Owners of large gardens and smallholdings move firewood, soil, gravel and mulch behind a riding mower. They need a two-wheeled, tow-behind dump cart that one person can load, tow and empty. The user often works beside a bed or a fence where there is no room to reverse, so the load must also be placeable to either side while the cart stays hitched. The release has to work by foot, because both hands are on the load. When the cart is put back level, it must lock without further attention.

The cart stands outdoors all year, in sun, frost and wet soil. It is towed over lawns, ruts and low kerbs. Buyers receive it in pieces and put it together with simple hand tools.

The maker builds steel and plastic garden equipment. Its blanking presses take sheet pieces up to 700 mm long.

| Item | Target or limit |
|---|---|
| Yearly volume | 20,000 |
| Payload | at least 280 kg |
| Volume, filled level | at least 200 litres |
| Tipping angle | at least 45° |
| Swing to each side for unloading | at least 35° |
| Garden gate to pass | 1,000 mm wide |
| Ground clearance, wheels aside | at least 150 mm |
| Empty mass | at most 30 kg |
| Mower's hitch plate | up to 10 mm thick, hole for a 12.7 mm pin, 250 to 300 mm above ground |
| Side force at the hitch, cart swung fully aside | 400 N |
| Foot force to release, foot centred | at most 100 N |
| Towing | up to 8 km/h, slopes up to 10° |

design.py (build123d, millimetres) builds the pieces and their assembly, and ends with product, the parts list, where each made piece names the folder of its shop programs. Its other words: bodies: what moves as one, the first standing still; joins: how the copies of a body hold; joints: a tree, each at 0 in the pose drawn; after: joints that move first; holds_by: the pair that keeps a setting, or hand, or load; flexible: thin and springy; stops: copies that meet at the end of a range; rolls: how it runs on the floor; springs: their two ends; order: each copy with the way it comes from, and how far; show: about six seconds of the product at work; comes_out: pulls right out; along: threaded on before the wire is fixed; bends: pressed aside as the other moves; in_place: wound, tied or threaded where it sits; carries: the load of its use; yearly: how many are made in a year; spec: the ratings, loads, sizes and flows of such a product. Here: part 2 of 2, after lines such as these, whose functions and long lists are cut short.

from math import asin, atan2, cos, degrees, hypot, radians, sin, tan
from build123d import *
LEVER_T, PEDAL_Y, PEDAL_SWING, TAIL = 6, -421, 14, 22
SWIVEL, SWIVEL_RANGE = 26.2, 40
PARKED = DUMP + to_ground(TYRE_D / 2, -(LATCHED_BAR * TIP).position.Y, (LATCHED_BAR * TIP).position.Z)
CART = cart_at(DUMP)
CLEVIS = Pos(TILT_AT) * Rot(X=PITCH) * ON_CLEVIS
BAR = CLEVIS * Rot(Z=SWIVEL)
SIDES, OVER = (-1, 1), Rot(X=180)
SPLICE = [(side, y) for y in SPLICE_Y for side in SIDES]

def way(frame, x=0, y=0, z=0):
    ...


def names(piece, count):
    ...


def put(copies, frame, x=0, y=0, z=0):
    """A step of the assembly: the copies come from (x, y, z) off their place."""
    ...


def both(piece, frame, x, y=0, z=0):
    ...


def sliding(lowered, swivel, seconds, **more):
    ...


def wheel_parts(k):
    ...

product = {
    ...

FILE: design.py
    "order": [
        {"group": "axle frame", "steps": [{"put": ["Crossbeam-1"]}, put(names("Leg", 2), CART, z=-60), put(names("Gusset", 2), CART, y=-60),
                                          put(names("Pivot ear", 2), CART, y=-60), *both("Beam cap", CART, 40), *both("Stub axle", CART, -250)]},
        {"group": "tub frame", "steps": [{"put": ["Tub frame-1"]}, put("Catch-1", CART, y=-40, z=-40), put(names("Saddle", 2), CART, z=-60)]},
        {"group": "pedal", "steps": [{"put": ["Pedal lever-1"]}, put("Pedal pad-1", BAR, z=40)]},
        {"group": "clevis", "steps": [{"put": ["Clevis-1"]}, put("Swivel stop-1", CLEVIS, z=-40)]},
        {"group": "rear drawbar", "steps": [{"put": ["Rear drawbar-1"]}, put("Latch post-1", BAR, z=40)]},
        {"put": ["Front drawbar-1"]},
        put("Hitch bracket-1", BAR, z=60), put(names("Hitch bolt", 2), BAR, z=60), put(names("Hitch nut", 2), BAR, z=-50),
        put("Hitch pin-1", BAR, z=80), put("Hairpin clip-1", BAR, y=-60),
        put("@rear drawbar", BAR, z=60),
        *[step for k, (side, y) in enumerate(SPLICE) for step in (put(f"Splice bolt-{k + 1}", BAR, x=side * 40),
          {"put": [f"Splice nut-{k + 1}"], "path": [way(BAR, x=-side * 15), way(BAR, z=-50)]})],
        put("@pedal", BAR, y=-2, z=90),
        put(names("Pedal spacer", 2), BAR, z=-50), put("Pedal bolt-1", BAR, x=-100), put("Pedal nut-1", BAR, x=40),
        put("Anchor screw-1", BAR, z=60), put("Anchor spacer-1", BAR, z=-50), put("Anchor washer-1", BAR, z=-50), put("Anchor nut-1", BAR, z=-50),
        put("Latch spring-1", BAR, z=-60),  # it is hooked into the lever's tail, then drawn round the tightened anchor with a puller
        put("Swivel washer-1", BAR, z=40), put("@clevis", BAR, z=60), put("Swivel bolt-1", BAR, z=80), put("Large washer-1", BAR, z=-50), put("Swivel nut-1", BAR, z=-50),
        put("@axle frame", CLEVIS, y=150), put("Tilt bolt-1", CART, x=-110), put("Tilt nut-1", CART, x=40),
        *both("Wheel spacer", CART, 220),
        *[step for k, side in zip((1, 2), SIDES) for step in (put(f"Wheel washer-{2 * k}", CART, side * 130), put(wheel_parts(k), CART, side * 160),
          put(f"Wheel washer-{2 * k - 1}", CART, side * 40), {"put": [f"Split pin-{k}"], "in_place": "opened"})],
        put("@tub frame", CART, z=100), put(names("Beam bolt", 2), CART, y=80), put(names("Beam nut", 2), CART, y=-40),
        put("Tub-1", CART, z=200), put(names("Tub washer", 4), CART, z=350), put(names("Tub screw", 4), CART, z=380), put(names("Tub nut", 4), CART, z=-40),
    ],
    "show": [
        *[sliding(0, SWIVEL * k / 4, 0.2) for k in (1, 2, 3, 4)],
        *[sliding(PARKED * k / 5, SWIVEL, 0.3, pedal=PEDAL_SWING * (k > 3)) for k in (1, 2, 3, 4, 5)],
        {"move": {"pedal": 0}, "seconds": 0.2},
        {"move": {"roll": 300}, "seconds": 0.9},
        {"move": {"pedal": PEDAL_SWING}, "seconds": 0.4},
        *[sliding(PARKED * k / 5, SWIVEL, 0.3, pedal=PEDAL_SWING * (k > 3)) for k in (4, 3, 2, 1, 0)],
        *[sliding(0, SWIVEL * k / 4, 0.2) for k in (3, 2, 1, 0)],
    ],
    "carries": [{"on": ["Tub-1"], "newtons": 3120}],
    "spec": {"grams": 27500, "loads": [{"joint": "swivel", "newtons": 400}, {"joint": "pedal", "newtons": 300}]},
}
